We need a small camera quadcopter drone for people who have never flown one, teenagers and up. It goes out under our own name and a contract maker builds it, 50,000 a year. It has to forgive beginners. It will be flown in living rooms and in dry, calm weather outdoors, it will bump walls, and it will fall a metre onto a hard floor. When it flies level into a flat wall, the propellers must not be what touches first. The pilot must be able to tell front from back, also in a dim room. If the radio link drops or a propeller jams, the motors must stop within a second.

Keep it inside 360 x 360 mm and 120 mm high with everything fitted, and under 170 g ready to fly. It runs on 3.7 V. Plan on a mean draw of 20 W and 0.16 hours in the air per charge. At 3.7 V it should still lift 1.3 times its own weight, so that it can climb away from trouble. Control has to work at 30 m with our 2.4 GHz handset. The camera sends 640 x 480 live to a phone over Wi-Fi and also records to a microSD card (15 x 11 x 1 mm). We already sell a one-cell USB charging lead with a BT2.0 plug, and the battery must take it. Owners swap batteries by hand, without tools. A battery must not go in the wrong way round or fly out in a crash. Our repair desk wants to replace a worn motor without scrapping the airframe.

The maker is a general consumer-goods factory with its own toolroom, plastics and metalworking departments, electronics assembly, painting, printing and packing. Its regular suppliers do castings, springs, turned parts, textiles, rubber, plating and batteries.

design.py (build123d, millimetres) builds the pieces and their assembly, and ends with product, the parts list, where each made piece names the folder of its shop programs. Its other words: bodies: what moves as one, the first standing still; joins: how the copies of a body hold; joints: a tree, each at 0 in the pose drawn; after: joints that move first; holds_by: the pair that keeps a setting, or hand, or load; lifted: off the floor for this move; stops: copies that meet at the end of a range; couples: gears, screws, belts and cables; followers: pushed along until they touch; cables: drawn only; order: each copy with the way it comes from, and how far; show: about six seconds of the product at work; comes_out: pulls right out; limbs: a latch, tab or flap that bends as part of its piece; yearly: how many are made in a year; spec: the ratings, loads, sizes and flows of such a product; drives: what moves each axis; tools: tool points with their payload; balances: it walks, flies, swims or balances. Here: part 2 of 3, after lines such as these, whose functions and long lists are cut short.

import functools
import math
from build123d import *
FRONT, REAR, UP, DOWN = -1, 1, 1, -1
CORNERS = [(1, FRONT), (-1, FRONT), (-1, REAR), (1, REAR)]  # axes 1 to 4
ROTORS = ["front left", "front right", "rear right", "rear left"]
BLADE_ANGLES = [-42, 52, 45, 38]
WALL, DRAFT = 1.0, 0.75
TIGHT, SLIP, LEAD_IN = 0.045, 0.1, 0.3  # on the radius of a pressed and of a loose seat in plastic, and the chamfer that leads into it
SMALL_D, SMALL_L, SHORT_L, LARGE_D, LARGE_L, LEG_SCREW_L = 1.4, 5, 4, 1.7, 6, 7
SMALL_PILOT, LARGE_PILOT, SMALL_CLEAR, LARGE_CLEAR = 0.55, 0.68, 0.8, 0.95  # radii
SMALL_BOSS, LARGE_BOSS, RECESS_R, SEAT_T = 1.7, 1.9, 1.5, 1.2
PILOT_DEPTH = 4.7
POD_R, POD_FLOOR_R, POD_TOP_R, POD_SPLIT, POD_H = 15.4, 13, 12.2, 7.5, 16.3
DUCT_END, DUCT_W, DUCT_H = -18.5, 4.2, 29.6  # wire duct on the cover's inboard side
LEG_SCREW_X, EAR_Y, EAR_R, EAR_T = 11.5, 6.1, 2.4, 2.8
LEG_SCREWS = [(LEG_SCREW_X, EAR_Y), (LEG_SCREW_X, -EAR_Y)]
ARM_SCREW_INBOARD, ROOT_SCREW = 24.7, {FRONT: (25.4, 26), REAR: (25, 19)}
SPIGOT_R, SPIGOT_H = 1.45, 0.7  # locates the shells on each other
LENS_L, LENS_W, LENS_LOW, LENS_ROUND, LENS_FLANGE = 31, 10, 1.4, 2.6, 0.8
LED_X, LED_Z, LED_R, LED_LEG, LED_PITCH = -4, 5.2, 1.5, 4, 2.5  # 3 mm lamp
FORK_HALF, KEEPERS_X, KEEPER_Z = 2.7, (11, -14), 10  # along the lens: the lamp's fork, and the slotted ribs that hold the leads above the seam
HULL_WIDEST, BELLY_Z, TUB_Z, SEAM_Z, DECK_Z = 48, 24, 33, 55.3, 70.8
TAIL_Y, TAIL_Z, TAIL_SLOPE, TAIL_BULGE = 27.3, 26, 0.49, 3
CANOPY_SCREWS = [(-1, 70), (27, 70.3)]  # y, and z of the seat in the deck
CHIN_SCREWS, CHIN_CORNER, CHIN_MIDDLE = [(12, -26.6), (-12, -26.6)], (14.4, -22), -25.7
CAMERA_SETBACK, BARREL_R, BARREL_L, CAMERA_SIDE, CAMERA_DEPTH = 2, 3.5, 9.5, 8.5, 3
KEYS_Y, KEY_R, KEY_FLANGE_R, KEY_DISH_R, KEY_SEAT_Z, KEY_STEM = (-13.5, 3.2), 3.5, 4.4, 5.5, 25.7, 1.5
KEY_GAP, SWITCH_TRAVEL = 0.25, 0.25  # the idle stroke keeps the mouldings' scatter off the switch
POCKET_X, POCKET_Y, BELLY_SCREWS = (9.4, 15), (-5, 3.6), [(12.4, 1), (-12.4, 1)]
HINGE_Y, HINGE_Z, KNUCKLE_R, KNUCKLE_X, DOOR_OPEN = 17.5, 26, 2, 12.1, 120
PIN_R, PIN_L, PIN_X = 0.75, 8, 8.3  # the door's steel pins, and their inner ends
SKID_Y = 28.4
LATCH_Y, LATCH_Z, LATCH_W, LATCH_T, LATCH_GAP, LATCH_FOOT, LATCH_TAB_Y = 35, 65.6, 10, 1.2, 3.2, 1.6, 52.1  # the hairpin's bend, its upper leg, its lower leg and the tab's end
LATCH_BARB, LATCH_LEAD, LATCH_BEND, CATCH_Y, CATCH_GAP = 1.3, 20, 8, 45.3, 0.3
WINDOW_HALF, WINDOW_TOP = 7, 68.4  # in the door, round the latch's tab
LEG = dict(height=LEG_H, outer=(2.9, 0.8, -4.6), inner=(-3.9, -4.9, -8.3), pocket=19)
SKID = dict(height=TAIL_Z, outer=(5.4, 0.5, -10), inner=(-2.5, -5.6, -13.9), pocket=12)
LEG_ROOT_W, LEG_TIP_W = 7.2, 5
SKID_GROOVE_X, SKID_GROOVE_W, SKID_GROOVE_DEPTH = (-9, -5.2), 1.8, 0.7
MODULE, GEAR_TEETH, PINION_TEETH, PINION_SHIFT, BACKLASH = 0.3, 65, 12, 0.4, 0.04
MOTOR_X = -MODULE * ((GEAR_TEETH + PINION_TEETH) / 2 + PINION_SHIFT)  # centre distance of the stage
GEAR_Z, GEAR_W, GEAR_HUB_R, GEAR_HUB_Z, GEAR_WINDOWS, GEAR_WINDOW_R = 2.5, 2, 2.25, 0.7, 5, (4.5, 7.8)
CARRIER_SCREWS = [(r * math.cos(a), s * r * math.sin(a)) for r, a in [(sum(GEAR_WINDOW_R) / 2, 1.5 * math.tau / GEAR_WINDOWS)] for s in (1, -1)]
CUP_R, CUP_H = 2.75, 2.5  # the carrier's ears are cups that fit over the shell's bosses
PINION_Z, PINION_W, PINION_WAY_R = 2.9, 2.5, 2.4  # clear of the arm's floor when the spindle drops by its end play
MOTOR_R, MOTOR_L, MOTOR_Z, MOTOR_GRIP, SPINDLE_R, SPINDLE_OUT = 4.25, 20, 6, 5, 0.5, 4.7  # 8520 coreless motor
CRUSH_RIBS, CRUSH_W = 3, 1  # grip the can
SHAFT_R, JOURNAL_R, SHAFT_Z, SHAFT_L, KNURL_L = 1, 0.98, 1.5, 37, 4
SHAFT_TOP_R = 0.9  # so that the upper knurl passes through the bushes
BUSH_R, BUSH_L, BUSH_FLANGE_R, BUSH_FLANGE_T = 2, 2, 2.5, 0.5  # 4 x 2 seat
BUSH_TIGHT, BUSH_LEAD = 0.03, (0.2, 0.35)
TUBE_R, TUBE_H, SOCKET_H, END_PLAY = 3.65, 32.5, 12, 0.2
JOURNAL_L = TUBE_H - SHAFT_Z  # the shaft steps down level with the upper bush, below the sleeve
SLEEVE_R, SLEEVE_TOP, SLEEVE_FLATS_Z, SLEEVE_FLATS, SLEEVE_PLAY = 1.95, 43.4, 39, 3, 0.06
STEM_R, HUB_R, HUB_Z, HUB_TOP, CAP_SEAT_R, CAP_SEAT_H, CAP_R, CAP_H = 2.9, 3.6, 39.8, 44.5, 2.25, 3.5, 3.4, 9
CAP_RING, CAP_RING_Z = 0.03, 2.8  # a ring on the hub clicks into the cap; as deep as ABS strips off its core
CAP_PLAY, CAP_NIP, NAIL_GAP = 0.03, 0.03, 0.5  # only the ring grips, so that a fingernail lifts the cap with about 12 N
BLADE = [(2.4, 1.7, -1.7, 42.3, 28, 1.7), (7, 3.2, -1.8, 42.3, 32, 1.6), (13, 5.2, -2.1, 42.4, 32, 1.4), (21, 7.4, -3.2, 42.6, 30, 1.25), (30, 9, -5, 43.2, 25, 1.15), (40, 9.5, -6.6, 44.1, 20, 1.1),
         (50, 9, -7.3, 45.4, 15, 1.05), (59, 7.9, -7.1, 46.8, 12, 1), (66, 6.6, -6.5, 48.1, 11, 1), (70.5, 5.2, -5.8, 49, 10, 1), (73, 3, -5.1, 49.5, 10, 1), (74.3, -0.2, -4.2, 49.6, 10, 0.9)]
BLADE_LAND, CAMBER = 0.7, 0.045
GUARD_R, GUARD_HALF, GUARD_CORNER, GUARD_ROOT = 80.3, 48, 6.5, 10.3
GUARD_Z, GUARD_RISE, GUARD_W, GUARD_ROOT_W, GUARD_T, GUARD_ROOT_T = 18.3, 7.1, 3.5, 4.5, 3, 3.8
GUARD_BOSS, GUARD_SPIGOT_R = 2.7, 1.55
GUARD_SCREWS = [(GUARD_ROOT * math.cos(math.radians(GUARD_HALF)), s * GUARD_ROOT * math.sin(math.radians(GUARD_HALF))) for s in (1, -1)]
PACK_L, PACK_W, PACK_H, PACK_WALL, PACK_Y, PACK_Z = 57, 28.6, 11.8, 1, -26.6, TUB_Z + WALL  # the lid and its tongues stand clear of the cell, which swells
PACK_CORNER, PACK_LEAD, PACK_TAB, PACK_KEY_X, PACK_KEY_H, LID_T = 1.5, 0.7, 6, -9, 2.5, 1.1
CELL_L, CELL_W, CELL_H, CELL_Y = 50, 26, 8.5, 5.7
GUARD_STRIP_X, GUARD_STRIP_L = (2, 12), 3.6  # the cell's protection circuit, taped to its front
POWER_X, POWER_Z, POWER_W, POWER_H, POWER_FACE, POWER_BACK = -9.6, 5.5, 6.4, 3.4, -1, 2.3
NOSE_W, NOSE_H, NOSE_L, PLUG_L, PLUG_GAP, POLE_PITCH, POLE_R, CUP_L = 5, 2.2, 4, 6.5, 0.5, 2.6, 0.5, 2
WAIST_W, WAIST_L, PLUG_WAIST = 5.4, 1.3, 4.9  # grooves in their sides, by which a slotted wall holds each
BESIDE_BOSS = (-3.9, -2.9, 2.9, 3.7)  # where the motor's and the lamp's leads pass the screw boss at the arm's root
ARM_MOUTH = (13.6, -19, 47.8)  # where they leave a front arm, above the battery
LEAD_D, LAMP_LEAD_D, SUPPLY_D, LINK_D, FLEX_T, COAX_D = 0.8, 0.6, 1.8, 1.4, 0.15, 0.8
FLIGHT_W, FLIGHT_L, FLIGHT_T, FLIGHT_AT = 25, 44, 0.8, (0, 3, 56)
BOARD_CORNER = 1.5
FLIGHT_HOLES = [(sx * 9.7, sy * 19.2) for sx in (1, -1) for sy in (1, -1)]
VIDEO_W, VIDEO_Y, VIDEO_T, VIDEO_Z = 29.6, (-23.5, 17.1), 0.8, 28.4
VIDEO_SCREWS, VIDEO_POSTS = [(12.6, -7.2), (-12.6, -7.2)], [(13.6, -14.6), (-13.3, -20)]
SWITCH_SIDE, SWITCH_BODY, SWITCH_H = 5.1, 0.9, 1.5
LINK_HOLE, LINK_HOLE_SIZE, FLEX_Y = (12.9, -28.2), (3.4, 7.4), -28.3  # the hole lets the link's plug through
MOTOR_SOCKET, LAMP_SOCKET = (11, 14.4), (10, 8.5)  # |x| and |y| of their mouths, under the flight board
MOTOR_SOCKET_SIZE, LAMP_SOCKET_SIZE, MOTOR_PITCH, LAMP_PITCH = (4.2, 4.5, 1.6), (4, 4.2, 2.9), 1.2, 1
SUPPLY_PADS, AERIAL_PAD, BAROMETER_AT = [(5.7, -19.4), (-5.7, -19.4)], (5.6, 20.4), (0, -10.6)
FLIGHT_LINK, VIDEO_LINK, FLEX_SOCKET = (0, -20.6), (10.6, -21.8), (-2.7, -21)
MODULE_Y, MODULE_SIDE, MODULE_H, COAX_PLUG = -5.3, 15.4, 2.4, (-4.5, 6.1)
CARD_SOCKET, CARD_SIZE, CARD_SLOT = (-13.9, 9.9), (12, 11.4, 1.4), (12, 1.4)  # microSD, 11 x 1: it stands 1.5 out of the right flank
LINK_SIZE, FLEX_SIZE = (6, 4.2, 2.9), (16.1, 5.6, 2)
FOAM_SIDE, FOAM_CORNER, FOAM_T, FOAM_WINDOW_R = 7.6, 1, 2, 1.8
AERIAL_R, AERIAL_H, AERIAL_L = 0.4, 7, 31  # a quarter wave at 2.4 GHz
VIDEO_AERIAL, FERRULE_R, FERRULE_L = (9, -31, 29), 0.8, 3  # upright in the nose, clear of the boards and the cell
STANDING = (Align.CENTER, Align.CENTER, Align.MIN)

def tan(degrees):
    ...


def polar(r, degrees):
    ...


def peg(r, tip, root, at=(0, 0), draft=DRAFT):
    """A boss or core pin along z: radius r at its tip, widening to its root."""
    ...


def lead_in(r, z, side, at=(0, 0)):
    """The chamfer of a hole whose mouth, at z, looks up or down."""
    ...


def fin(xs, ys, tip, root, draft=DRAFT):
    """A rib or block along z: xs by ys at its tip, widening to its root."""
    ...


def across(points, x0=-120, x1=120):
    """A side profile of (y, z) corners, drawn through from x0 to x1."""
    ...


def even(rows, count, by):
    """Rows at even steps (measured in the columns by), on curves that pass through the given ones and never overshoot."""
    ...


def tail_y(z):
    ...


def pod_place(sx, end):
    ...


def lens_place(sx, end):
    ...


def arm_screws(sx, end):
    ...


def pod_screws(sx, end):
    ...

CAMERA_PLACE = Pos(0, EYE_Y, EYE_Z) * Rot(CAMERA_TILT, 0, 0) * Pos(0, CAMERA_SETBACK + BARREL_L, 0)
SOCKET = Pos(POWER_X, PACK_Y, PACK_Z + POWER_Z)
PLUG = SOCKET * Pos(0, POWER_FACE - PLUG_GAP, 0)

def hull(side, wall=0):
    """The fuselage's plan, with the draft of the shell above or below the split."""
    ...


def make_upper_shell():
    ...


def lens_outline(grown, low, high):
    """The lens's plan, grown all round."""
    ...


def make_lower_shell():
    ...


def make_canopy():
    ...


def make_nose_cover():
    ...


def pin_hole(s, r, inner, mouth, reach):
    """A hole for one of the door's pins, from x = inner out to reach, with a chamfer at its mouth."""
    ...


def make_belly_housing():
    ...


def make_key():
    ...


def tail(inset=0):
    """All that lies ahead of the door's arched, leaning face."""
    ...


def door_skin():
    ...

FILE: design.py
def door_ribs():
    """They stiffen the door from its cheeks to the latch, clear of the battery."""
    y, top = PACK_Y + PACK_L + 0.4, WINDOW_TOP
    side = across([(y, TAIL_Z), (y + 0.15, PACK_Z + 8), (tail_y(LATCH_Z) - 3, LATCH_Z - 2), (tail_y(top) + TAIL_BULGE - 1.5, top), (60, top), (60, TAIL_Z)], -12, 12)
    return [side & fin((s * 8.7, s * 9.3), (20, 70), top + 1, TAIL_Z - 1, 0.55) for s in (1, -1)]


@functools.cache
def door_room():
    with BuildPart() as room:
        add(hull(DOWN, WALL))
        add(tail(WALL * 1.12), mode=Mode.INTERSECT)
        split(bisect_by=Plane.XY.offset(TAIL_Z + WALL), keep=Keep.TOP)
        add([peg(LARGE_BOSS, TAIL_Z + PILOT_DEPTH + 0.6, TAIL_Z, (s * EAR_Y, SKID_Y)) for s in (1, -1)], mode=Mode.SUBTRACT)
        add(fin((-0.5, 0.5), (PACK_Y + PACK_L + 0.15, 45), PACK_Z + 3, TAIL_Z), mode=Mode.SUBTRACT)  # keeps the battery home, near the hinge
        add(door_ribs(), mode=Mode.SUBTRACT)
    return room.part


def knuckle_cores():
    """Pockets that keep the knuckle's wall even."""
    return [fin((x - 3, x + 3), (HINGE_Y - 0.6, HINGE_Y + 0.6), HINGE_Z - 0.7, HINGE_Z + KNUCKLE_R + 0.5) for x in (-3.6, 3.6)]


def door_knuckle():
    with BuildPart() as knuckle:
        with BuildSketch(Plane.YZ):
            with Locations((HINGE_Y, HINGE_Z)):
                Circle(KNUCKLE_R)
                Rectangle(KNUCKLE_R + 1, WALL, align=Align.MIN)
        extrude(amount=KNUCKLE_X - 0.1, both=True)
        add(knuckle_cores(), mode=Mode.SUBTRACT)
    return knuckle.part


def knuckle_hole(s, reach=KNUCKLE_X + 1):
    return pin_hole(s, PIN_R + 0.06, PIN_X - 0.5, KNUCKLE_X - 0.1, reach)


def latch_level(z, y, side):
    """A face of the latch that lies at z by the bend, and rises or falls aft by its draft."""
    return y, z + side * (y - LATCH_Y) * tan(0.6)


def door_latch():
    """A hairpin spring with a square barb, which a pull draws deeper behind the catch: it bears 20 N. About 2 N down on its tab, outside the door, free it."""
    top, inner = LATCH_Z + LATCH_T, LATCH_Z - LATCH_GAP
    low, face = inner - LATCH_FOOT, CATCH_Y - 0.15
    root = lambda z: tail_y(z) + TAIL_BULGE - 0.7
    barb = [(face - 0.5 - LATCH_BARB / tan(LATCH_LEAD), top), (face - 0.5, top + LATCH_BARB), (face, top + LATCH_BARB), (face, top)]
    with BuildPart() as latch:
        with BuildSketch(Plane.YZ):
            with BuildLine():
                Polyline((LATCH_Y, top), *barb, (LATCH_TAB_Y, top - 0.1), latch_level(LATCH_Z, LATCH_TAB_Y, UP), (LATCH_Y, LATCH_Z))
                ThreePointArc((LATCH_Y, LATCH_Z), (LATCH_Y - LATCH_GAP / 2, (LATCH_Z + inner) / 2), (LATCH_Y, inner))
                Polyline((LATCH_Y, inner), latch_level(inner, root(inner), DOWN), latch_level(low, root(low), DOWN), (LATCH_Y, low))
                ThreePointArc((LATCH_Y, low), (LATCH_Y - (top - low) / 2, (top + low) / 2), (LATCH_Y, top))
            make_face()
        extrude(amount=LATCH_W, both=True)
        ends = [(LATCH_Y - 4, LATCH_W / 2), (LATCH_TAB_Y + 1, LATCH_W / 2 - 0.3)]
        add(Solid.make_loft([Wire.make_polygon([(-half, y, low - 1), (half, y, low - 1), (half - 0.1, y, top + 2), (0.1 - half, y, top + 2)]) for y, half in ends], ruled=True), mode=Mode.INTERSECT)
    return latch.part


def latch_window(reach=LATCH_TAB_Y + 2):
    y = CATCH_Y + 0.3
    sills = [latch_level(LATCH_Z - LATCH_GAP, at, DOWN) for at in (y, reach)]
    frames = [[(-WINDOW_HALF - g, at, z), (WINDOW_HALF + g, at, z), (WINDOW_HALF + g, at, WINDOW_TOP + g), (-WINDOW_HALF - g, at, WINDOW_TOP + g)] for at, z in sills for g in [(at - y) * tan(DRAFT)]]
    return Solid.make_loft([Wire.make_polygon(frame) for frame in frames], ruled=True)


def door_openings():
    pilots = [peg(LARGE_PILOT, TAIL_Z + PILOT_DEPTH + 0.8, TAIL_Z - 1, (s * EAR_Y, SKID_Y), 0) for s in (1, -1)]
    vents = [fin((s * x0, s * x1), (y, y + 1), z + 4, z - 4, 0) & tail(-0.5) - tail(WALL * 1.12 + 0.3) for s in (1, -1) for x0, x1, z in [(4.6, 7.4, 36)] for y in [tail_y(z) + TAIL_BULGE - 1.4]]
    return pilots + vents


def make_tail_door():
    with BuildPart() as door:
        add(door_skin())
        add(door_room(), mode=Mode.SUBTRACT)
        add(latch_window(), mode=Mode.SUBTRACT)
        add([door_knuckle(), door_latch()])
        add(door_openings() + [knuckle_hole(s) for s in (1, -1)], mode=Mode.SUBTRACT)
    return door.part


# ================================================================ legs, guard, lens
def leg_curve(xs, height):
    return [(x, -z) for x, z in zip(xs, (EAR_T, (height + EAR_T) / 2, height))]


def leg_pocket(height, outer, inner, pocket):
    """The core that hollows a leg from its root."""
    curve = Edge.make_three_point_arc(*[(x, 0, z) for x, z in leg_curve(outer, height)])
    sections = []
    for k in range(4):
        z = 0.5 - (pocket + 0.5) * k / 3
        x1 = min((curve @ (n / 40) for n in range(41)), key=lambda p: abs(p.Z - z)).X - 1.25 - 0.1 * k
        x0, half = inner[0] + WALL + 0.15 + 0.1 * k, (LEG_ROOT_W + (LEG_ROOT_W - LEG_TIP_W) * z / height) / 2 - WALL - 0.1
        sections.append(Wire.make_polygon([(x0, -half, z), (x1, -half, z), (x1, half, z), (x0, half, z)]))
    return Solid.make_loft(sections, ruled=True)


def curved_leg(height, outer, inner, pocket):
    with BuildPart() as leg:
        with BuildSketch(Plane.XZ):
            with BuildLine():
                back, front = ThreePointArc(*leg_curve(outer, height)), ThreePointArc(*leg_curve(inner, height))
                Line(back @ 1, front @ 1)
                Polyline(back @ 0, (outer[0], 0), (inner[0], 0), front @ 0)
            make_face()
        extrude(amount=LEG_ROOT_W, both=True)
        with BuildSketch(Plane.YZ):
            Polygon((-LEG_ROOT_W / 2, 0), (-LEG_TIP_W / 2, -height), (LEG_TIP_W / 2, -height), (LEG_ROOT_W / 2, 0), align=None)
        extrude(amount=20, both=True, mode=Mode.INTERSECT)
        chamfer([e for e in leg.edges().filter_by(lambda e: e.length > height * 0.8).sort_by(Axis.X)[-2:]], 0.7)
        with BuildSketch():
            SlotCenterToCenter(2 * EAR_Y, 2 * EAR_R, rotation=90)
            with Locations((0, EAR_Y), (0, -EAR_Y)):
                Circle(LARGE_CLEAR, mode=Mode.SUBTRACT)
        extrude(amount=-EAR_T)
        add(leg_pocket(height, outer, inner, pocket), mode=Mode.SUBTRACT)
    return leg.part


def make_leg():
    return curved_leg(**LEG)


def make_skid():
    leg = curved_leg(**SKID)
    groove = fin(SKID_GROOVE_X, (-SKID_GROOVE_W / 2, SKID_GROOVE_W / 2), -TAIL_Z + 6, -TAIL_Z - 1) - leg.translate((0, 0, SKID_GROOVE_DEPTH))
    with BuildPart() as skid:
        add(leg)
        add(groove.solids().sort_by(Axis.Z)[0], mode=Mode.SUBTRACT)
    return skid.part


def guard_height(r):
    return GUARD_Z + GUARD_RISE * (max(r - GUARD_ROOT, 0) / (GUARD_R - GUARD_ROOT)) ** 1.4


def guard_line():
    """Points and headings along a spoke, round its corner and to the middle of the bow."""
    inside = GUARD_R - GUARD_CORNER
    swing = GUARD_HALF - math.degrees(math.asin(GUARD_CORNER / inside))
    straight, centre = math.sqrt(inside**2 - GUARD_CORNER**2), Vector(*polar(inside, swing))
    line = [(Vector(*polar(GUARD_ROOT + (straight - GUARD_ROOT) * f, GUARD_HALF)), GUARD_HALF) for f in (0, 0.15, 0.3, 0.45, 0.6, 0.72, 0.82, 0.9, 0.96)]
    line += [(centre + Vector(*polar(GUARD_CORNER, a)), a - 90) for k in range(6) for a in [GUARD_HALF + 90 + (swing - GUARD_HALF - 90) * k / 5]]
    return line + [(Vector(*polar(GUARD_R, swing * f)), swing * f - 90) for f in (0.95, 0.87, 0.76, 0.6, 0.4, 0.2, 0)]


def guard_recesses():
    return [peg(RECESS_R, POD_H + SEAT_T, GUARD_Z + GUARD_ROOT_T, at) for at in GUARD_SCREWS]


def make_guard():
    half = guard_line()
    with BuildPart() as guard:
        for p, heading in half + [(Vector(p.X, -p.Y), 180 - heading) for p, heading in half[-2::-1]]:
            inboard = (GUARD_R - p.length) / (GUARD_R - GUARD_ROOT)
            with BuildSketch(Plane((p.X, p.Y, guard_height(p.length)), x_dir=(0, 0, 1), z_dir=(*polar(1, heading), 0))):
                Ellipse((GUARD_T + (GUARD_ROOT_T - GUARD_T) * inboard) / 2, (GUARD_W + (GUARD_ROOT_W - GUARD_W) * inboard) / 2)
        loft()
        with BuildSketch(Plane.XY.offset(POD_H)):
            SlotArc(Edge.make_circle(GUARD_ROOT, start_angle=-GUARD_HALF, end_angle=GUARD_HALF), 3.6)
        extrude(amount=2.3)
        add([peg(GUARD_BOSS, GUARD_Z + GUARD_ROOT_T / 2 + 0.2, POD_H, at, 0) + peg(GUARD_SPIGOT_R, POD_H - SPIGOT_H, POD_H, at) for at in GUARD_SCREWS])
        add(guard_recesses() + [peg(SMALL_CLEAR, POD_H - 1, GUARD_Z, at, 0) for at in GUARD_SCREWS], mode=Mode.SUBTRACT)
    return guard.part


def lens_room():
    with BuildPart() as room:
        with BuildSketch(Plane.XY.offset(POD_SPLIT + 0.5)):
            SlotOverall(LENS_L - 2 * WALL, LENS_W - 2 * WALL)
        extrude(amount=LENS_LOW + WALL - POD_SPLIT - 0.5, taper=1)
        fillet(room.edges().group_by(Axis.Z)[0], LENS_ROUND - WALL)
    return room.part


def make_lens():
    with BuildPart() as lens:
        with BuildSketch(Plane.XY.offset(POD_SPLIT - WALL)):
            SlotOverall(LENS_L, LENS_W)
        extrude(amount=LENS_LOW + WALL - POD_SPLIT, taper=1)
        fillet(lens.edges().group_by(Axis.Z)[0], LENS_ROUND)
        add(lens_outline(LENS_FLANGE, POD_SPLIT - WALL, POD_SPLIT))
        add(lens_room(), mode=Mode.SUBTRACT)
    return lens.part


# ================================================================ drive
def gear_outline(teeth, shift):
    """An involute spur gear of 20 degrees, with a tooth on +x."""
    pitch = MODULE * teeth / 2
    base, tip, root = pitch * math.cos(math.radians(20)), pitch + MODULE * (1 + shift), pitch - MODULE * (1.25 - shift)
    involute = lambda r: math.tan(a := math.acos(min(base / r, 1))) - a
    half = lambda r: math.degrees((MODULE * (math.pi / 2 + 2 * shift * tan(20)) - BACKLASH) / 2 / pitch + involute(pitch) - involute(r))
    radii, edges = (max(base, root), (max(base, root) + tip) / 2, tip), []
    for k in range(teeth):
        middle, after = 360 * k / teeth, 360 * (k + 1) / teeth
        rising, falling = ([polar(r, middle + s * half(r)) for r in radii] for s in (-1, 1))
        feet = polar(root, middle + half(root)), polar(root, after - half(root))
        edges += [Edge.make_three_point_arc(*rising), Edge.make_line(rising[2], falling[2]), Edge.make_three_point_arc(*falling[::-1]), Edge.make_line(*feet)]
        if root < base:
            edges += [Edge.make_line(falling[0], feet[0]), Edge.make_line(feet[1], polar(base, after - half(base)))]
    return Face(Wire(edges))


def shaft_seat(r, end, mouth):
    """A press seat for the shaft's end of radius r: its floor is a cone that the shaft's chamfer stops on."""
    side = UP if mouth > end else DOWN
    cone = end + side * (LEAD_IN - TIGHT)
    return peg(r - LEAD_IN, end, cone, draft=45) + peg(r - TIGHT, cone, mouth + side, draft=0) + lead_in(r - TIGHT, mouth, side)


def make_main_gear():
    (inner, outer), top = GEAR_WINDOW_R, POD_SPLIT - WALL - BUSH_FLANGE_T - END_PLAY
    with BuildPart() as gear:
        extrude(Pos(0, 0, GEAR_Z) * gear_outline(GEAR_TEETH, 0), GEAR_W, dir=(0, 0, 1))
        add(peg(outer + 0.5, GEAR_Z + 1.1, GEAR_Z + GEAR_W + 1, draft=5), mode=Mode.SUBTRACT)
        add([peg(GEAR_HUB_R, z, GEAR_Z + 0.5) for z in (GEAR_HUB_Z, top)])
        with BuildSketch(Plane.XY.offset(GEAR_Z)):
            Circle(outer)
            Circle(inner, mode=Mode.SUBTRACT)
            with PolarLocations((inner + outer) / 2, GEAR_WINDOWS):
                Rectangle(outer, 2, mode=Mode.SUBTRACT)
        extrude(amount=GEAR_W, mode=Mode.SUBTRACT)
        add([shaft_seat(SHAFT_R, SHAFT_Z, top), peg(SHAFT_R - LEAD_IN - 0.05, 0, GEAR_Z, draft=0)], mode=Mode.SUBTRACT)
    return gear.part


def make_pinion():
    with BuildPart() as pinion:
        extrude(gear_outline(PINION_TEETH, PINION_SHIFT), PINION_W, dir=(0, 0, 1))
        Cylinder(SPINDLE_R - 0.01, 20, mode=Mode.SUBTRACT)
        add(lead_in(SPINDLE_R, PINION_W, UP), mode=Mode.SUBTRACT)
    return pinion.part


def shaft_profile(journal):
    """Knurled at both ends, for the gear and for the sleeve."""
    between = [(SHAFT_R, KNURL_L), (journal, KNURL_L)] if journal < SHAFT_R else []
    return [(0, 0), (SHAFT_R - LEAD_IN, 0), (SHAFT_R, LEAD_IN), *between, (journal, JOURNAL_L - LEAD_IN), (SHAFT_TOP_R, JOURNAL_L),
            (SHAFT_TOP_R, SHAFT_L - LEAD_IN), (SHAFT_TOP_R - LEAD_IN, SHAFT_L), (0, SHAFT_L)]


def make_rotor_shaft():
    with BuildPart() as shaft:
        with BuildSketch(Plane.XZ):
            Polygon(*shaft_profile(JOURNAL_R), align=None)
        revolve(axis=Axis.Z)
    return shaft.part


def make_bush():
    """Its seat is knurled; gear and sleeve shut its flange in."""
    bore, r = SHAFT_R, BUSH_R + BUSH_TIGHT
    with BuildPart() as bush:
        with BuildSketch(Plane.XZ):
            Polygon((bore, -BUSH_FLANGE_T), (BUSH_FLANGE_R, -BUSH_FLANGE_T), (BUSH_FLANGE_R, 0), (r, 0), (r, BUSH_L - BUSH_LEAD[1]), (r - BUSH_LEAD[0], BUSH_L), (bore + LEAD_IN, BUSH_L), (bore, BUSH_L - LEAD_IN), align=None)
        revolve(axis=Axis.Z)
    return bush.part


def carrier_bore():
    low, middle, top = POD_SPLIT - WALL, TUBE_H / 2 + 3, TUBE_H - BUSH_FLANGE_T
    return [(0, low), (BUSH_R, low), (BUSH_R, low + BUSH_L + 0.2), (BUSH_R - 0.2, middle), (BUSH_R, top - BUSH_L - 0.2), (BUSH_R, top), (BUSH_FLANGE_R + 0.05, top), (BUSH_FLANGE_R + 0.05, TUBE_H), (0, TUBE_H)]


def motor_seat():
    """For an 8.5 mm can. The ring stands clear of it and springs between three ribs, which keep their grip when the motor is hot and let a hand push it out."""
    with BuildPart() as seat:
        add(peg(MOTOR_R + SLIP, MOTOR_Z, SOCKET_H + 1, draft=0.55))
        with PolarLocations(MOTOR_R, CRUSH_RIBS):
            Box(2, CRUSH_W, 3 * SOCKET_H, mode=Mode.SUBTRACT)
        add([peg(MOTOR_R - TIGHT, MOTOR_Z, SOCKET_H + 1, draft=0), peg(MOTOR_R - TIGHT, MOTOR_Z + MOTOR_GRIP, SOCKET_H + 0.1, draft=20)])
    return seat.part


def make_carrier():
    """Holds the motor and both bushes, so that one moulding sets the mesh but for its tube."""
    low, socket, rim = POD_SPLIT - WALL, MOTOR_R + 1, POD_SPLIT + CUP_H
    with BuildPart() as carrier:
        with BuildSketch(Plane.XY.offset(low)):
            Polygon((0, 4.3), (MOTOR_X, 4), (MOTOR_X, -4), (0, -4.3), align=None)
            Circle(TUBE_R + 0.8)
            with Locations((MOTOR_X, 0)):
                Circle(socket + 0.2)
        extrude(amount=WALL)
        add(peg(TUBE_R, TUBE_H, POD_SPLIT, draft=0.55))
        add([peg(CUP_R, rim, low, at) for at in CARRIER_SCREWS])
        add([peg(SMALL_BOSS + SLIP, POD_SPLIT, rim + 1, at) + lead_in(SMALL_BOSS + SLIP, rim, UP, at) + peg(SMALL_CLEAR, low - 1, rim, at, 0) for at in CARRIER_SCREWS], mode=Mode.SUBTRACT)
        add(peg(socket, SOCKET_H, POD_SPLIT, (MOTOR_X, 0), 0.55))
        add(fin((MOTOR_X + 3, -2), (-WALL / 2, WALL / 2), SOCKET_H - 0.5, POD_SPLIT))
        add(peg(socket, MOTOR_Z - WALL * 0.95, low, (MOTOR_X, 0)))
        add(Pos(MOTOR_X, 0) * motor_seat(), mode=Mode.SUBTRACT)
        add(peg(PINION_WAY_R, 0, POD_SPLIT, (MOTOR_X, 0), 0), mode=Mode.SUBTRACT)
        add(fin((MOTOR_X - 7, MOTOR_X - 3), (-1.2, 1.2), POD_SPLIT + 2, SOCKET_H + 1), mode=Mode.SUBTRACT)  # way for the leads
        with BuildSketch(Plane.XZ):
            Polygon(*carrier_bore(), align=None)
        revolve(axis=Axis.Z, mode=Mode.SUBTRACT)
    return carrier.part


def sleeve_form(play, low):
    """The drive sleeve's outside, round with two flats at its top; with play, the propeller's bore."""
    with BuildPart() as form:
        add(peg(SLEEVE_R - 0.1 + play, SLEEVE_TOP, low, draft=0.55))
        flat, foot = SLEEVE_FLATS / 2 + play, SLEEVE_FLATS_Z + 4 * play
        add([across([(s * (flat + 0.05), foot), (s * 3, foot), (s * 3, SLEEVE_TOP + 1), (s * (flat - 0.01), SLEEVE_TOP + 1)], -3, 3) for s in (1, -1)], mode=Mode.SUBTRACT)
    return form.part


def make_drive_sleeve():
    with BuildPart() as sleeve:
        add(sleeve_form(0, TUBE_H + END_PLAY))
        add(peg(SLEEVE_R - 0.1 - LEAD_IN, SLEEVE_TOP, TUBE_H, draft=45), mode=Mode.INTERSECT)
        add(shaft_seat(SHAFT_TOP_R, SHAFT_Z + SHAFT_L, TUBE_H + END_PLAY), mode=Mode.SUBTRACT)
        add(peg(SMALL_PILOT, SHAFT_Z + SHAFT_L - 1, SLEEVE_TOP + 1, draft=0), mode=Mode.SUBTRACT)
    return sleeve.part


def blade_points(row, hand):
    """Trailing edge, mid-chord and leading edge on the camber line of one station."""
    r, lead, trail, z, pitch, _ = row
    drop = (lead - trail) / 2 * tan(pitch)
    return [Vector(r, hand * trail, z - drop), Vector(r, hand * (lead + trail) / 2, z + CAMBER * (lead - trail)), Vector(r, hand * lead, z + drop)]


def blade_stations():
    return even(BLADE, 22, slice(0, 3))


def blade(hand):
    sections = []
    for row in blade_stations():
        rises = (BLADE_LAND / 2, row[5] / 2 / math.cos(math.radians(row[4])), BLADE_LAND / 2)
        upper, lower = ([p + Vector(0, 0, s * rise) for p, rise in zip(blade_points(row, hand), rises)] for s in (1, -1))
        sections.append(Wire([Edge.make_spline(upper), Edge.make_line(upper[2], lower[2]), Edge.make_spline(lower[::-1]), Edge.make_line(lower[0], upper[0])]))
    return Solid.make_loft(sections)


def cap_seat():
    return [(CAP_SEAT_R, 0), (CAP_SEAT_R, CAP_RING_Z - 0.4), (CAP_SEAT_R + CAP_RING, CAP_RING_Z - 0.2), (CAP_SEAT_R + CAP_RING, CAP_RING_Z + 0.1), (CAP_SEAT_R, CAP_RING_Z + 0.3)]


def propeller(hand):
    """hand: 1 turns anticlockwise seen from above, -1 clockwise. The flats carry the torque; the screw, tight in the thread that it forms, only the lift."""
    low, top = TUBE_H + END_PLAY + 0.3, HUB_TOP + CAP_SEAT_H
    seat = [(r + (CAP_NIP if r > CAP_SEAT_R else -CAP_PLAY), HUB_TOP + z) for r, z in cap_seat()]
    with BuildPart() as prop:
        with BuildSketch(Plane.YZ):
            with BuildLine():
                Polyline((HUB_R - 0.2, HUB_TOP - NAIL_GAP), (HUB_R - 0.2 - NAIL_GAP, HUB_TOP), *seat, (CAP_SEAT_R - CAP_PLAY, top - 0.3), (CAP_SEAT_R - 0.2, top), (RECESS_R, top), (RECESS_R, HUB_TOP), (0, HUB_TOP),
                         (0, low), (STEM_R, low), (STEM_R + 0.1, HUB_Z - 0.5), (HUB_R - 0.2, HUB_Z))
                ThreePointArc((HUB_R - 0.2, HUB_Z), (HUB_R, (HUB_Z + HUB_TOP) / 2), (HUB_R - 0.2, HUB_TOP - NAIL_GAP))
            make_face()
        revolve(axis=Axis.Z)
        with PolarLocations(0, 2):
            add(blade(hand))
        add(sleeve_form(SLEEVE_PLAY, low - 1), mode=Mode.SUBTRACT)
        add(peg(SMALL_CLEAR, SLEEVE_TOP - 1, top, draft=0), mode=Mode.SUBTRACT)
    return prop.part


def make_propeller_cw():
    return propeller(-1)


def make_propeller_ccw():
    return propeller(1)


def make_hub_cap():
    with BuildPart() as cap:
        with BuildSketch(Plane.XZ):
            with BuildLine():
                Spline((CAP_R, 0), (CAP_R - 0.25, 3.6), (CAP_R - 1.35, 7), (0, CAP_H), tangents=((-0.03, 1), (-1, 0)))
                Polyline((0, CAP_H), (0, CAP_H - 2), (0.8, CAP_H - 2.2), (CAP_SEAT_R - 0.4, 4.8), (CAP_SEAT_R, CAP_SEAT_H + 0.1), *cap_seat()[::-1], (CAP_R, 0))
            make_face()
        revolve(axis=Axis.Z)
    return cap.part


# ================================================================ battery and boards
def pack_room():
    return fin((-PACK_W / 2 + PACK_WALL + 0.15, PACK_W / 2 - PACK_WALL - 0.15), (PACK_WALL + 0.15, PACK_L - PACK_WALL - 0.15), PACK_WALL, PACK_H)


def socket_slot():
    """The battery's socket slides down it, and the lid's tongue shuts it."""
    half = WAIST_W / 2 + 0.05
    return fin((POWER_X - half, POWER_X + half), (-1, PACK_WALL + 1), POWER_Z - POWER_H / 2, PACK_H)


def make_battery_tray():
    rim = PACK_H - LID_T
    with BuildPart() as tray:
        add(fin((-PACK_W / 2 + 0.15, PACK_W / 2 - 0.15), (0.15, PACK_L - 0.15), 0, rim))
        fillet(tray.edges().filter_by(lambda e: abs(e.center().Z - rim / 2) < 1), PACK_CORNER)
        add(across([(-1, -1), (PACK_LEAD + 1.15, -1), (-1, PACK_LEAD + 1.15)]), mode=Mode.SUBTRACT)  # leads it over the bay's sill
        add([pack_room(), socket_slot()], mode=Mode.SUBTRACT)
    return tray.part


def make_battery_lid():
    hanging = (Align.CENTER, Align.CENTER, Align.MAX)
    with BuildPart() as lid:
        with BuildSketch():
            with Locations((0, PACK_L / 2)):
                RectangleRounded(PACK_W, PACK_L, PACK_CORNER)
            with Locations((0, PACK_L)):
                RectangleRounded(12, 2 * PACK_TAB, 2)  # pull tab
        extrude(amount=LID_T)
        chamfer(lid.faces().sort_by(Axis.Z)[-1].edges().filter_by(Axis.X).sort_by(Axis.Y)[0], LID_T / 2)  # leads it under the bay's ribs
        with Locations((0, PACK_L + PACK_TAB - 0.8, LID_T)):
            Box(8, 1, 0.8, align=STANDING)
        with Locations((PACK_KEY_X, PACK_L / 2, LID_T)):  # a key, off centre: upside down or tail first, the pack stops at the mouth
            Box(PACK_WALL, PACK_L - 3, PACK_KEY_H, align=STANDING)
        with Locations((0, PACK_WALL + 0.55, 0), (0, PACK_L - PACK_WALL - 0.55, 0)):  # tongues that locate it for welding
            Box(9, PACK_WALL, 0.6, align=hanging)
        with Locations(*[(s * (PACK_W / 2 - PACK_WALL - 0.55), PACK_L / 2, 0) for s in (1, -1)]):
            Box(PACK_WALL, PACK_L - 10, 0.6, align=hanging)
        with Locations((POWER_X, LID_T / 2 + 0.1, 0)):  # holds the socket down
            Box(WAIST_W - 0.1, LID_T, PACK_H - LID_T - POWER_Z - POWER_H / 2 - 0.05, align=hanging)
    return lid.part


def make_flight_board():
    with BuildPart() as board:
        with BuildSketch():
            RectangleRounded(FLIGHT_W, FLIGHT_L, BOARD_CORNER)
            with Locations(*FLIGHT_HOLES):
                Circle(SMALL_CLEAR, mode=Mode.SUBTRACT)
        extrude(amount=FLIGHT_T)
    return board.part


def make_video_board():
    with BuildPart() as board:
        with BuildSketch():
            with Locations((0, sum(VIDEO_Y) / 2)):
                RectangleRounded(VIDEO_W, VIDEO_Y[1] - VIDEO_Y[0], BOARD_CORNER)
            with Locations(*BELLY_SCREWS):
                Circle(LARGE_CLEAR, mode=Mode.SUBTRACT)
            with Locations(*VIDEO_SCREWS):
                Circle(SMALL_CLEAR, mode=Mode.SUBTRACT)
        extrude(amount=VIDEO_T)
    return board.part


def foam_pad(window):
    with BuildPart() as foam:
        with BuildSketch():
            RectangleRounded(FOAM_SIDE, FOAM_SIDE, FOAM_CORNER)
            if window:
                Circle(FOAM_WINDOW_R, mode=Mode.SUBTRACT)
        extrude(amount=FOAM_T)
    return foam.part


def make_sensor_foam():
    """The barometer stands free in its window, and breathes through its open cells."""
    return foam_pad(True)


def make_sensor_cover():
    """Shuts the window against light and draught, 1 mm above the barometer's port."""
    return foam_pad(False)

# ================================================================ bought
def make_screw(d, length, head, height):
    with BuildPart() as screw:
        with BuildSketch(Plane.XZ):
            Polygon((0, -length), (0.15, -length), (d / 2, 0.8 * d - length), (d / 2, 0), (head / 2, 0), (head / 2, 0.58 * height), (0.35 * head, height), (0, height), align=None)
        revolve(axis=Axis.Z)
        with BuildSketch(Plane.XY.offset(height)):
            Rectangle(head * 0.55, d / 4)
            Rectangle(d / 4, head * 0.55)
        extrude(amount=-height / 2, mode=Mode.SUBTRACT)
    return screw.part


def make_motor_can():
    with BuildPart() as can:
        Cylinder(MOTOR_R, MOTOR_L, align=STANDING)
        fillet(can.edges().filter_by(GeomType.CIRCLE), 0.3)
        with Locations((0, 0, -0.4)):
            Cylinder(1.3, 0.4, align=STANDING)
            Cylinder(SPINDLE_R + 0.02, MOTOR_L - 1, align=STANDING, mode=Mode.SUBTRACT)
    return can.part


def make_motor_spindle():
    with BuildPart() as spindle:
        with Locations((0, 0, -SPINDLE_OUT)):
            Cylinder(SPINDLE_R, SPINDLE_OUT + MOTOR_L - 1.45, align=STANDING)
        chamfer(spindle.edges().filter_by(GeomType.CIRCLE).sort_by(Axis.Z)[0], LEAD_IN / 2)
    return spindle.part


def make_led():
    with BuildPart() as led:
        Cylinder(LED_R + 0.4, 1, align=STANDING)
        Cylinder(LED_R, 5.2, align=STANDING)
        fillet(led.edges().filter_by(GeomType.CIRCLE).sort_by(Axis.Z)[-1], LED_R - 0.05)
        with Locations((0, LED_PITCH / 2, -LED_LEG), (0, -LED_PITCH / 2, -LED_LEG)):
            Box(0.5, 0.5, LED_LEG, align=STANDING)
    return led.part


def make_camera():
    with BuildPart() as camera:
        Box(CAMERA_SIDE, CAMERA_DEPTH, CAMERA_SIDE, align=(Align.CENTER, Align.MIN, Align.CENTER))
        with BuildSketch(Plane.XZ):
            Circle(BARREL_R)
        extrude(amount=BARREL_L)
        with Locations(Plane.XZ.offset(BARREL_L)):
            Cone(1.4, BARREL_R - 0.7, 0.8, align=(Align.CENTER, Align.CENTER, Align.MAX), mode=Mode.SUBTRACT)
        with Locations(Plane.XZ.offset(BARREL_L - 2.3)):
            Sphere(2)
    return camera.part


def make_cell():
    with BuildPart() as cell:
        Box(CELL_W, CELL_L, CELL_H, align=(Align.CENTER, Align.MIN, Align.MIN))
        fillet(cell.edges().filter_by(Axis.Y), 1.5)
        add(fin(GUARD_STRIP_X, (-GUARD_STRIP_L, 0), 1.5, CELL_H - 1, 0))
    return cell.part


def power_nose(play):
    """The socket's nose, with one corner cut off as a key; with play, the plug's pocket."""
    x, z = NOSE_W / 2 + play, NOSE_H / 2 + play
    return Solid.extrude(Face(Wire.make_polygon([(-x, 0, -z), (x, 0, -z), (x, 0, z - 0.6), (x - 0.6, 0, z), (-x, 0, z)])), (0, -NOSE_L, 0))


def power_poles(r, y0, y1):
    return [Solid.make_cylinder(r, y1 - y0, Plane((s * POLE_PITCH / 2, y0, 0), z_dir=(0, 1, 0))) for s in (1, -1)]


def power_body(y0, y1, waist):
    with BuildPart() as body:
        add(fin((-POWER_W / 2, POWER_W / 2), (y0, y1), -POWER_H / 2, POWER_H / 2, 0))
        with Locations(*[(s * (WAIST_W / 2 + 1), waist) for s in (1, -1)]):
            Box(2, WAIST_L, 2 * POWER_H, mode=Mode.SUBTRACT)
    return body.part


def make_battery_socket():
    """Its live sleeves lie deep in two holes of 1 mm, which no coin or pin can bridge."""
    tip = POWER_FACE - NOSE_L
    with BuildPart() as socket:
        add(Pos(0, POWER_FACE) * power_nose(0))
        chamfer(socket.faces().sort_by(Axis.Y)[0].edges(), LEAD_IN)
        add([power_body(POWER_FACE, POWER_BACK, PACK_WALL / 2 + 0.1), *power_poles(0.8, POWER_BACK, POWER_BACK + CUP_L)])
        add(power_poles(POLE_R, tip, POWER_FACE), mode=Mode.SUBTRACT)
    return socket.part


def make_battery_plug():
    with BuildPart() as plug:
        add(power_body(-PLUG_L, 0, -PLUG_WAIST))
        add(power_nose(SLIP), mode=Mode.SUBTRACT)
        chamfer(plug.faces().sort_by(Axis.Y)[-1].inner_wires()[0].edges(), LEAD_IN)
        add(power_poles(POLE_R, -NOSE_L, -0.8) + power_poles(0.8, -PLUG_L - CUP_L, -PLUG_L))
    return plug.part


def make_hinge_pin():
    with BuildPart() as pin:
        Cylinder(PIN_R, PIN_L, align=STANDING)
        chamfer(pin.edges().filter_by(GeomType.CIRCLE), 0.2)
    return pin.part


def make_switch_body():
    with BuildPart() as body:
        Box(SWITCH_SIDE, SWITCH_SIDE, SWITCH_BODY, align=STANDING)
        with Locations((0, 0, SWITCH_BODY / 2)):
            Cylinder(1.05, SWITCH_BODY, align=STANDING, mode=Mode.SUBTRACT)
    return body.part


def make_switch_plunger():
    with BuildPart() as plunger:
        with Locations((0, 0, SWITCH_BODY / 2 + SWITCH_TRAVEL)):
            Cylinder(1, SWITCH_H - SWITCH_BODY / 2 - SWITCH_TRAVEL, align=STANDING)
    return plunger.part


def make_socket(width, depth, height):
    """A side-entry socket with its plug in; the mouth is at y = 0 and looks toward -y."""
    with BuildPart() as socket:
        Box(width, depth, height, align=(Align.CENTER, Align.MIN, Align.MIN))
        with Locations((0, 0, height / 2)):
            Box(width - 1, 0.4, max(height - 1.2, 0.9), mode=Mode.SUBTRACT)
    return socket.part


def make_radio_module():
    """A shielded module; the aerial's coax is plugged on in the notch at its corner."""
    with BuildPart() as module:
        Box(MODULE_SIDE, MODULE_SIDE, 0.8, align=STANDING)
        Box(MODULE_SIDE - 1, MODULE_SIDE - 1, MODULE_H, align=STANDING)
        with Locations((COAX_PLUG[0] - 1, COAX_PLUG[1], 0.8)):
            Box(5.4, 3.6, MODULE_H, align=STANDING, mode=Mode.SUBTRACT)
        with Locations(COAX_PLUG):
            Cylinder(1.1, MODULE_H + 0.1, align=STANDING)
    return module.part


def make_video_aerial():
    """The coax's braid ends in a ferrule, and its core runs on for a quarter wave."""
    with BuildPart() as aerial:
        Cylinder(FERRULE_R, FERRULE_L, align=STANDING)
        Cylinder(AERIAL_R, FERRULE_L + AERIAL_L, align=STANDING)
    return aerial.part


def make_aerial():
    with BuildPart() as aerial:
        with BuildLine(Plane.YZ) as path:
            FilletPolyline((0, 0), (0, AERIAL_H), (AERIAL_H - AERIAL_L - 1, AERIAL_H), radius=2.5)
        with BuildSketch():
            Circle(AERIAL_R)
        sweep(path=path.line)
    return aerial.part


# ================================================================ places
PODS = [pod_place(*corner) for corner in CORNERS]
HUBS = [Pos(pod.position) * Rot(0, 0, angle) for pod, angle in zip(PODS, BLADE_ANGLES)]
LENSES = [lens_place(*corner) for corner in CORNERS]
LAMPS = [lens * Pos(LED_X, 0, LED_Z) * Rot(0, 90, 0) for lens in LENSES]
FLIGHT, VIDEO, PACK = Pos(*FLIGHT_AT), Pos(0, 0, VIDEO_Z), Pos(0, PACK_Y, PACK_Z)
SKID_PLACE = Pos(0, SKID_Y, TAIL_Z) * Rot(0, 0, -90)
FLIP = Rot(180, 0, 0)
MOTOR_SOCKETS, LAMP_SOCKETS = ([FLIGHT * Pos(sx * x, end * y, 0) * Rot(0, 0, -sx * 90) * FLIP for sx, end in CORNERS] for x, y in (MOTOR_SOCKET, LAMP_SOCKET))

if __name__ == "__main__":
    cw, ccw, lens, key, guard, leg = make_propeller_cw(), make_propeller_ccw(), make_lens(), make_key(), make_guard(), make_leg()
    carrier, bush, gear, pinion, shaft, sleeve, cap = make_carrier(), make_bush(), make_main_gear(), make_pinion(), make_rotor_shaft(), make_drive_sleeve(), make_hub_cap()
    can, spindle, led, pin = make_motor_can(), make_motor_spindle(), make_led(), make_hinge_pin()
    motor_socket, lamp_socket = make_socket(*MOTOR_SOCKET_SIZE), make_socket(*LAMP_SOCKET_SIZE)
    switch, plunger, socket = make_switch_body(), make_switch_plunger(), make_socket(*LINK_SIZE)
    small, large = make_screw(SMALL_D, SMALL_L, 2.7, 1.16), make_screw(LARGE_D, LARGE_L, 3.2, 1.41)
    short, long = make_screw(SMALL_D, SHORT_L, 2.7, 1.16), make_screw(LARGE_D, LEG_SCREW_L, 3.2, 1.41)
    assembly = Compound(children=[
        make_lower_shell(),  # Lower shell-1
        make_upper_shell(),  # Upper shell-1
        make_canopy(),  # Canopy-1
        make_nose_cover(),  # Nose cover-1
        make_belly_housing(),  # Belly housing-1
        make_tail_door(),  # Tail door-1
        *[Pos(s * PIN_X, HINGE_Y, HINGE_Z) * Rot(0, s * 90, 0) * pin for s in (1, -1)],  # Hinge pin
        SKID_PLACE * make_skid(),  # Skid-1
        *[pod * Pos(LEG_SCREW_X, 0, 0) * leg for pod in PODS[:2]],  # Leg
        *[pod * guard for pod in PODS],  # Guard
        *[place * lens for place in LENSES[:2]],  # Red lens
        *[place * lens for place in LENSES[2:]],  # Green lens
        *[place * led for place in LAMPS[:2]],  # Red LED
        *[place * led for place in LAMPS[2:]],  # Green LED
        *[pod * carrier for pod in PODS],  # Carrier
        *[pod * Pos(0, 0, POD_SPLIT - WALL) * bush for pod in PODS],  # Bush
        *[pod * Pos(0, 0, TUBE_H - BUSH_FLANGE_T) * FLIP * bush for pod in PODS],  # Bush
        *[pod * Pos(MOTOR_X, 0, MOTOR_Z) * can for pod in PODS],  # Motor
        *[pod * Pos(MOTOR_X, 0, MOTOR_Z) * spindle for pod in PODS],  # Motor spindle
        *[pod * Pos(MOTOR_X, 0, PINION_Z) * pinion for pod in PODS],  # Pinion
        *[pod * gear for pod in PODS],  # Main gear
        *[pod * Pos(0, 0, SHAFT_Z) * shaft for pod in PODS],  # Rotor shaft
        *[hub * sleeve for hub in HUBS],  # Drive sleeve
        HUBS[0] * cw,  # Orange propeller CW-1
        HUBS[1] * ccw,  # Orange propeller CCW-1
        HUBS[2] * cw,  # Black propeller CW-1
        HUBS[3] * ccw,  # Black propeller CCW-1
        *[hub * Pos(0, 0, HUB_TOP) * cap for hub in HUBS],  # Hub cap
        FLIGHT * make_flight_board(),  # Flight board-1
        FLIGHT * Pos(*AERIAL_PAD, FLIGHT_T) * make_aerial(),  # Aerial-1
        FLIGHT * Pos(*BAROMETER_AT, FLIGHT_T) * make_sensor_foam(),  # Sensor foam-1
        FLIGHT * Pos(*BAROMETER_AT, FLIGHT_T + FOAM_T) * make_sensor_cover(),  # Sensor cover-1
        *[place * motor_socket for place in MOTOR_SOCKETS],  # Motor socket
        *[place * lamp_socket for place in LAMP_SOCKETS],  # Lamp socket
        FLIGHT * Pos(*FLIGHT_LINK, FLIGHT_T) * socket,  # Link socket-1
        VIDEO * make_video_board(),  # Video board-1
        VIDEO * Pos(*VIDEO_LINK, VIDEO_T) * socket,  # Link socket-2
        VIDEO * Pos(*FLEX_SOCKET, VIDEO_T) * make_socket(*FLEX_SIZE),  # Flex socket-1
        VIDEO * Pos(0, MODULE_Y, VIDEO_T) * make_radio_module(),  # Wi-Fi module-1
        VIDEO * Pos(*CARD_SOCKET, VIDEO_T) * Rot(0, 0, -90) * make_socket(*CARD_SIZE),  # Card socket-1
        Pos(*VIDEO_AERIAL) * make_video_aerial(),  # Video aerial-1
        *[VIDEO * Pos(0, y, 0) * FLIP * switch for y in KEYS_Y],  # Switch
        *[VIDEO * Pos(0, y, 0) * FLIP * plunger for y in KEYS_Y],  # Switch plunger
        *[Pos(0, y, KEY_SEAT_Z) * key for y in KEYS_Y],  # Key
        CAMERA_PLACE * make_camera(),  # Camera-1
        PLUG * make_battery_plug(),  # Battery plug-1
        PACK * make_battery_tray(),  # Battery tray-1
        PACK * Pos(0, 0, PACK_H - LID_T) * make_battery_lid(),  # Battery lid-1
        PACK * Pos(0, CELL_Y, PACK_WALL) * make_cell(),  # Cell-1
        SOCKET * make_battery_socket(),  # Battery socket-1
        *[at * Pos(0, 0, POD_SPLIT - SEAT_T) * FLIP * small for corner in CORNERS for at in pod_screws(*corner)],  # Frame screw
        *[at * Pos(0, 0, POD_SPLIT - SPIGOT_H - SEAT_T) * FLIP * small for corner in CORNERS for at in arm_screws(*corner)],  # Frame screw
        *[pod * Pos(*at, POD_SPLIT - WALL) * FLIP * small for pod in PODS for at in CARRIER_SCREWS],  # Carrier screw
        *[pod * Pos(*at, POD_H + SEAT_T) * small for pod in PODS for at in GUARD_SCREWS],  # Guard screw
        *[hub * Pos(0, 0, HUB_TOP) * small for hub in HUBS],  # Propeller screw
        *[FLIGHT * Pos(*at, 0) * FLIP * small for at in FLIGHT_HOLES],  # Board screw
        *[Pos(0, y, z - SEAT_T) * FLIP * small for y, z in CANOPY_SCREWS],  # Canopy screw
        *[VIDEO * Pos(*at, VIDEO_T) * short for at in VIDEO_SCREWS],  # Video screw
        *[pod * Pos(*at, -EAR_T) * FLIP * long for pod in PODS[:2] for at in LEG_SCREWS],  # Leg screw
        *[SKID_PLACE * Pos(0, s * EAR_Y, -EAR_T) * FLIP * long for s in (1, -1)],  # Leg screw
        *[Pos(*at, BELLY_Z - WALL) * FLIP * large for at in CHIN_SCREWS],  # Chin screw
        *[Pos(*at, VIDEO_Z - WALL) * FLIP * large for at in BELLY_SCREWS],  # Belly screw
    ])


# ================================================================ the product
def point(place, x=0, y=0, z=0):
    return [round(v, 2) for v in (place * Pos(x, y, z)).position]


def way(place, x, y, z):
    return [round(v, 3) for v in (Rot(place.orientation) * Pos(x, y, z)).position.normalized()]


def station(place, at, heading, body="frame"):
    return [body, point(place, *at), way(place, *heading)]


def copies(name, count, first=1):
    return [f"{name}-{k}" for k in range(first, first + count)]


def to_board(sx, end, k, socket, size, pitch, d):
    """The last stretch of an arm's k-th lead: past the screw boss at the root, into the fuselage and to its plug under the flight board."""
    boss, side = arm_screws(sx, end)[1] * Rot(pod_place(sx, end).orientation), -sx if k % 2 else sx
    pole = Pos((socket * Pos(0, 0, size[2] / 2)).position) * Pos(0, side * pitch / 2, 0)
    entry = station(pole, (0, 0, 0), (-sx, 0, 0))
    if end == REAR:
        return [station(boss, (0, -sx * BESIDE_BOSS[k], 10.5), (-1, 0, 0)), station(pole, (sx * 3.5, 0, 0.1), (-sx, -0.1, -0.1)), entry]
    mouth, r = Pos(sx * ARM_MOUTH[0], *ARM_MOUTH[1:]), 3 * d + (d if side > 0 else 0)
    return [station(boss, (0, sx * BESIDE_BOSS[k], 11), (-1, 0, 0.15)), station(mouth, (0, BESIDE_BOSS[k], 0), (-sx * 0.6, 0.8, 0.6)), station(pole, (sx * r, -r, -0.7), (0, 1, 0.5)), entry]


def arm_leads(n, sx, end):
    pod, lens, leads = PODS[n], LENSES[n], []
    top, duct = MOTOR_Z + MOTOR_L + LEAD_D / 2, DUCT_END + WALL + LEAD_D / 2 + 0.15
    kept = lambda x, y, z: station(lens, (x, y, KEEPER_Z + z), (-1, 0, 0))
    for k, s in enumerate((-sx, sx)):
        colour = (("red", "blue"), ("white", "black"))[n % 2][k]
        down = [station(pod, (MOTOR_X - 1, s * 0.45, top), (-1, 0, 0)), station(pod, (duct + 2.7, s * 0.45, top), (-1, 0, 0)), station(pod, (duct, s * 0.45, top - 2.7), (0, 0, -1)),
                station(pod, (duct, s * 0.45, 13.8), (0, 0, -1)), station(pod, (duct - 2.8, s * 0.9, 11), (-1, s * 0.4, 0)), station(pod, (-ARM_SCREW_INBOARD - 0.5, s * 3.1, 10.8), (-1, 0, 0)),
                kept(KEEPERS_X[0], s * LEAD_D / 2, 0.9), kept(LED_X + 1.6, s * (FORK_HALF + 0.75), 0.3), kept(KEEPERS_X[1], s * LEAD_D / 2, 0.9)]
        leads.append({"d": LEAD_D, "finish": f"{colour} plastic", "through": down + to_board(sx, end, k, MOTOR_SOCKETS[n], MOTOR_SOCKET_SIZE, MOTOR_PITCH, LEAD_D)})
        lamp = [station(lens, (LED_X - LED_LEG, s * LED_PITCH / 2, LED_Z), (-1, 0, 0)), station(lens, (LED_X - LED_LEG - 2.4, s * 0.6, LED_Z + 3.2), (-0.1, 0, 1)), kept(KEEPERS_X[1] + 0.5, s * 0.35, 1.7)]
        leads.append({"d": LAMP_LEAD_D, "finish": ("red plastic", "black plastic")[k], "through": lamp + to_board(sx, end, k + 2, LAMP_SOCKETS[n], LAMP_SOCKET_SIZE, LAMP_PITCH, LAMP_LEAD_D)})
    return leads


def supply_leads():
    leads, here, cup = [], Location(), POWER_BACK + CUP_L / 2
    for s, pad, colour in zip((1, -1), SUPPLY_PADS, ("red", "black")):
        # the plug is bought with its leads on, at a right angle
        arch = [station(PLUG, (s * POLE_PITCH / 2, -PLUG_L - CUP_L / 2, z), (0, 0, 1)) for z in (0.8, 11)]
        arch += [station(FLIGHT, (pad[0] - 1.5, pad[1] - 6.5, 7), (0.25 + 0.2 * s, 1, 0)), station(FLIGHT, (*pad, FLIGHT_T), (0, 0, -1))]
        # the cell's leads are soldered to its socket outside the tray, and lie across the room ahead of the cell
        strip = station(PACK, (GUARD_STRIP_X[0], cup + 0.3, POWER_Z - s * 1.7), (-1, 0, 0), "battery")
        ends = [((POLE_PITCH / 2 + 0.8, cup, 0), (-1, 0, 0.2))] if s > 0 else [((3.5, cup, 2.8), (-1, 0, 0)), ((-POLE_PITCH / 2, cup, 0.8), (-1, 0, -1))]
        leads += [{"d": SUPPLY_D, "finish": f"{colour} silicone", "through": line} for line in (arch, [strip, *(station(SOCKET, *end, "battery") for end in ends)])]
    # the loop in the nose lets the belly down by 30 mm, to reach the plug
    link = [station(FLIGHT, (*FLIGHT_LINK, FLIGHT_T + LINK_SIZE[2] / 2), (0, -1, 0)), station(here, (-1.5, -32, 54), (0, -1, -0.3)), station(here, (5.5, -39, 52.5), (1, 0, -0.1)),
            station(here, (LINK_HOLE[0], -33, 50.5), (0, 1, -0.3)), station(here, (*LINK_HOLE, 44), (0, 0, -1)), station(here, (*LINK_HOLE, 35.8), (0, 0, -1)),
            station(VIDEO, (*VIDEO_LINK, VIDEO_T + LINK_SIZE[2] / 2), (0, 1, 0))]
    # the flex is a ribbon 6 wide, cut with a crank; drawn by its thickness
    flex = [station(CAMERA_PLACE, (0, CAMERA_DEPTH - 0.3, -CAMERA_SIDE / 2), (0, 0, -1)), station(here, (0, FLEX_Y, TUB_Z), (0, 0, -1)), station(here, (-0.5, FLEX_Y + 2.8, VIDEO_Z + VIDEO_T + 1), (0, 1, 0)),
            station(VIDEO, (*FLEX_SOCKET, VIDEO_T + FLEX_SIZE[2] / 2), (0, 1, 0))]
    over, (x, y, foot) = VIDEO_T + MODULE_H + 0.1 + COAX_D / 2, VIDEO_AERIAL
    coax = [station(VIDEO, (COAX_PLUG[0], MODULE_Y + COAX_PLUG[1], over), (1, -1, 0)), station(VIDEO, (6.4, -15, over), (0.1, -1, 0)), station(VIDEO, (6.6, -22.5, over - 1), (0, -1, -0.6)),
            station(here, (x - 0.6, y + 2.8, foot - 2.6), (0.3, -1, -0.1)), station(here, VIDEO_AERIAL, (0, 0, 1))]
    return leads + [{"d": d, "finish": f"{colour} plastic", "through": line} for d, colour, line in ((LINK_D, "yellow", link), (FLEX_T, "#a8641c", flex), (COAX_D, "grey", coax))]


def made(folder, material, finish, **more):
    return {"folder": folder, "material": material, "finish": finish, **more}


def bought(name, material, finish, grams):
    return {"bought": name, "material": material, "finish": finish, "grams": grams}


def put(names, heading=None, travel=0):
    return {"put": [names] if isinstance(names, str) else names, **({"from": heading, "travel": travel} if heading else {})}


def drive_steps(k):
    """A drive is built whole on the bench; a fixture sets the pinion's height on the spindle. The bushes are greased before the shaft goes in."""
    return [{"group": f"motor {k}", "steps": [put([f"Motor-{k}", f"Motor spindle-{k}"]), put(f"Pinion-{k}", BELOW, 8)]},
            {"group": f"shaft {k}", "steps": [put(f"Main gear-{k}"), put(f"Rotor shaft-{k}", ABOVE, 10)]},
            {"group": f"drive {k}", "steps": [put(f"Carrier-{k}"), put(f"Bush-{k}", BELOW, 6), put(f"Bush-{k + 4}", ABOVE, 6), put(f"@motor {k}", ABOVE, 35),
                                              put(f"@shaft {k}", BELOW, 40), put(f"Drive sleeve-{k}", ABOVE, 12)]}]


ABOVE, BELOW, FOUR = [0, 0, 1], [0, 0, -1], (1, 2, 3, 4)
BLACK, ORANGE, AMBER, BLADE_ORANGE = "#121214 plastic", "#f07a22 plastic", "#a4520c plastic", "#f79a2e plastic"
PROPELLERS = ["Orange propeller CW-1", "Orange propeller CCW-1", "Black propeller CW-1", "Black propeller CCW-1"]
LENS_COPIES, LED_COPIES = copies("Red lens", 2) + copies("Green lens", 2), copies("Red LED", 2) + copies("Green LED", 2)
ARM_SOCKETS = copies("Motor socket", 4) + copies("Lamp socket", 4)
KEYS, SWITCHES = ["power key", "camera key"], ["power switch", "camera switch"]
# Every motor socket has plus on pin 1, so the motor sets the sense. Seen on the spindle's end, motors 1 and 3 are the clockwise kind, 2 and 4 the anticlockwise.
MOTOR_NAME = "coreless DC motor 8520, 3.7 V, 2.5 A peak, 1 mm knurled spindle, with leads and plug, in pairs: one clockwise (red and blue leads), one anticlockwise (white and black leads)"
SWITCH_NAME = "tact switch 5.1 x 5.1 x 1.5 SMD, 12 V 50 mA"
RATIO = GEAR_TEETH / PINION_TEETH
# 0.85 mN m an ampere less 0.15 A of idle current, through the gearing at 90%: 1.5 A rated, and 2.5 A peak, to which the controller holds it.
# A hover takes 4.4 A in all. A charged cell gives 5,400 rpm and 2.5 N of thrust, 1.65 times the weight;
# at 3.7 V, less 0.05 ohm of cell, plug and leads, it gives 5,040 rpm and 2.2 N, 1.45 times the weight, for 7.6 A.
RATED, PEAK, SPEED = 0.0056, 0.0097, 5400 * 6


def spin(turns):
    return {name: 360 * turns * (1 if k % 2 else -1) for k, name in enumerate(ROTORS)}


product = {
    "name": "Camera quadcopter with geared rotors",
    "yearly": 50000,
    "pieces": {
        "Lower shell": made("lower_shell", "ABS", BLACK),
        "Upper shell": made("upper_shell", "ABS", BLACK),
        "Canopy": made("canopy", "ABS", AMBER),
        "Nose cover": made("nose_cover", "ABS", AMBER),
        "Belly housing": made("belly_housing", "ABS", BLACK),
        "Tail door": made("tail_door", "ABS", BLACK),
        "Skid": made("skid", "ABS", ORANGE),
        "Leg": made("leg", "ABS", ORANGE),
        "Guard": made("guard", "PP", "#222224 plastic"),
        "Red lens": made("lens", "PC", "#e0200c plastic"),
        "Green lens": made("lens", "PC", "#6fe83c plastic"),
        "Carrier": made("carrier", "PA6", BLACK),
        # bores and flanges run in a synthetic PTFE grease that ABS, acetal and nylon bear; the carrier's tube holds a reserve behind each bush
        "Bush": made("bush", "brass C360", "brass"),
        "Pinion": made("pinion", "PA6", "white plastic"),
        "Main gear": made("main_gear", "acetal (POM)", "white plastic"),
        "Rotor shaft": made("rotor_shaft", "stainless steel 304", "stainless steel"),
        "Drive sleeve": made("drive_sleeve", "acetal (POM)", "white plastic"),
        "Orange propeller CW": made("propeller_cw", "PP", BLADE_ORANGE),
        "Orange propeller CCW": made("propeller_ccw", "PP", BLADE_ORANGE),
        "Black propeller CW": made("propeller_cw", "PP", "#26282b plastic"),
        "Black propeller CCW": made("propeller_ccw", "PP", "#26282b plastic"),
        "Hub cap": made("hub_cap", "ABS", "chrome"),
        "Key": made("key", "ABS", BLACK),
        "Battery tray": made("battery_tray", "ABS", BLACK),
        "Battery lid": made("battery_lid", "ABS", BLACK),
        "Flight board": made("flight_board", "FR4", "green"),
        "Video board": made("video_board", "FR4", "green"),
        "Sensor foam": made("sensor_foam", "foam", "black foam"),
        "Sensor cover": made("sensor_cover", "foam", "black foam"),
        "Motor": bought(MOTOR_NAME, "steel", "nickel", 4.9),
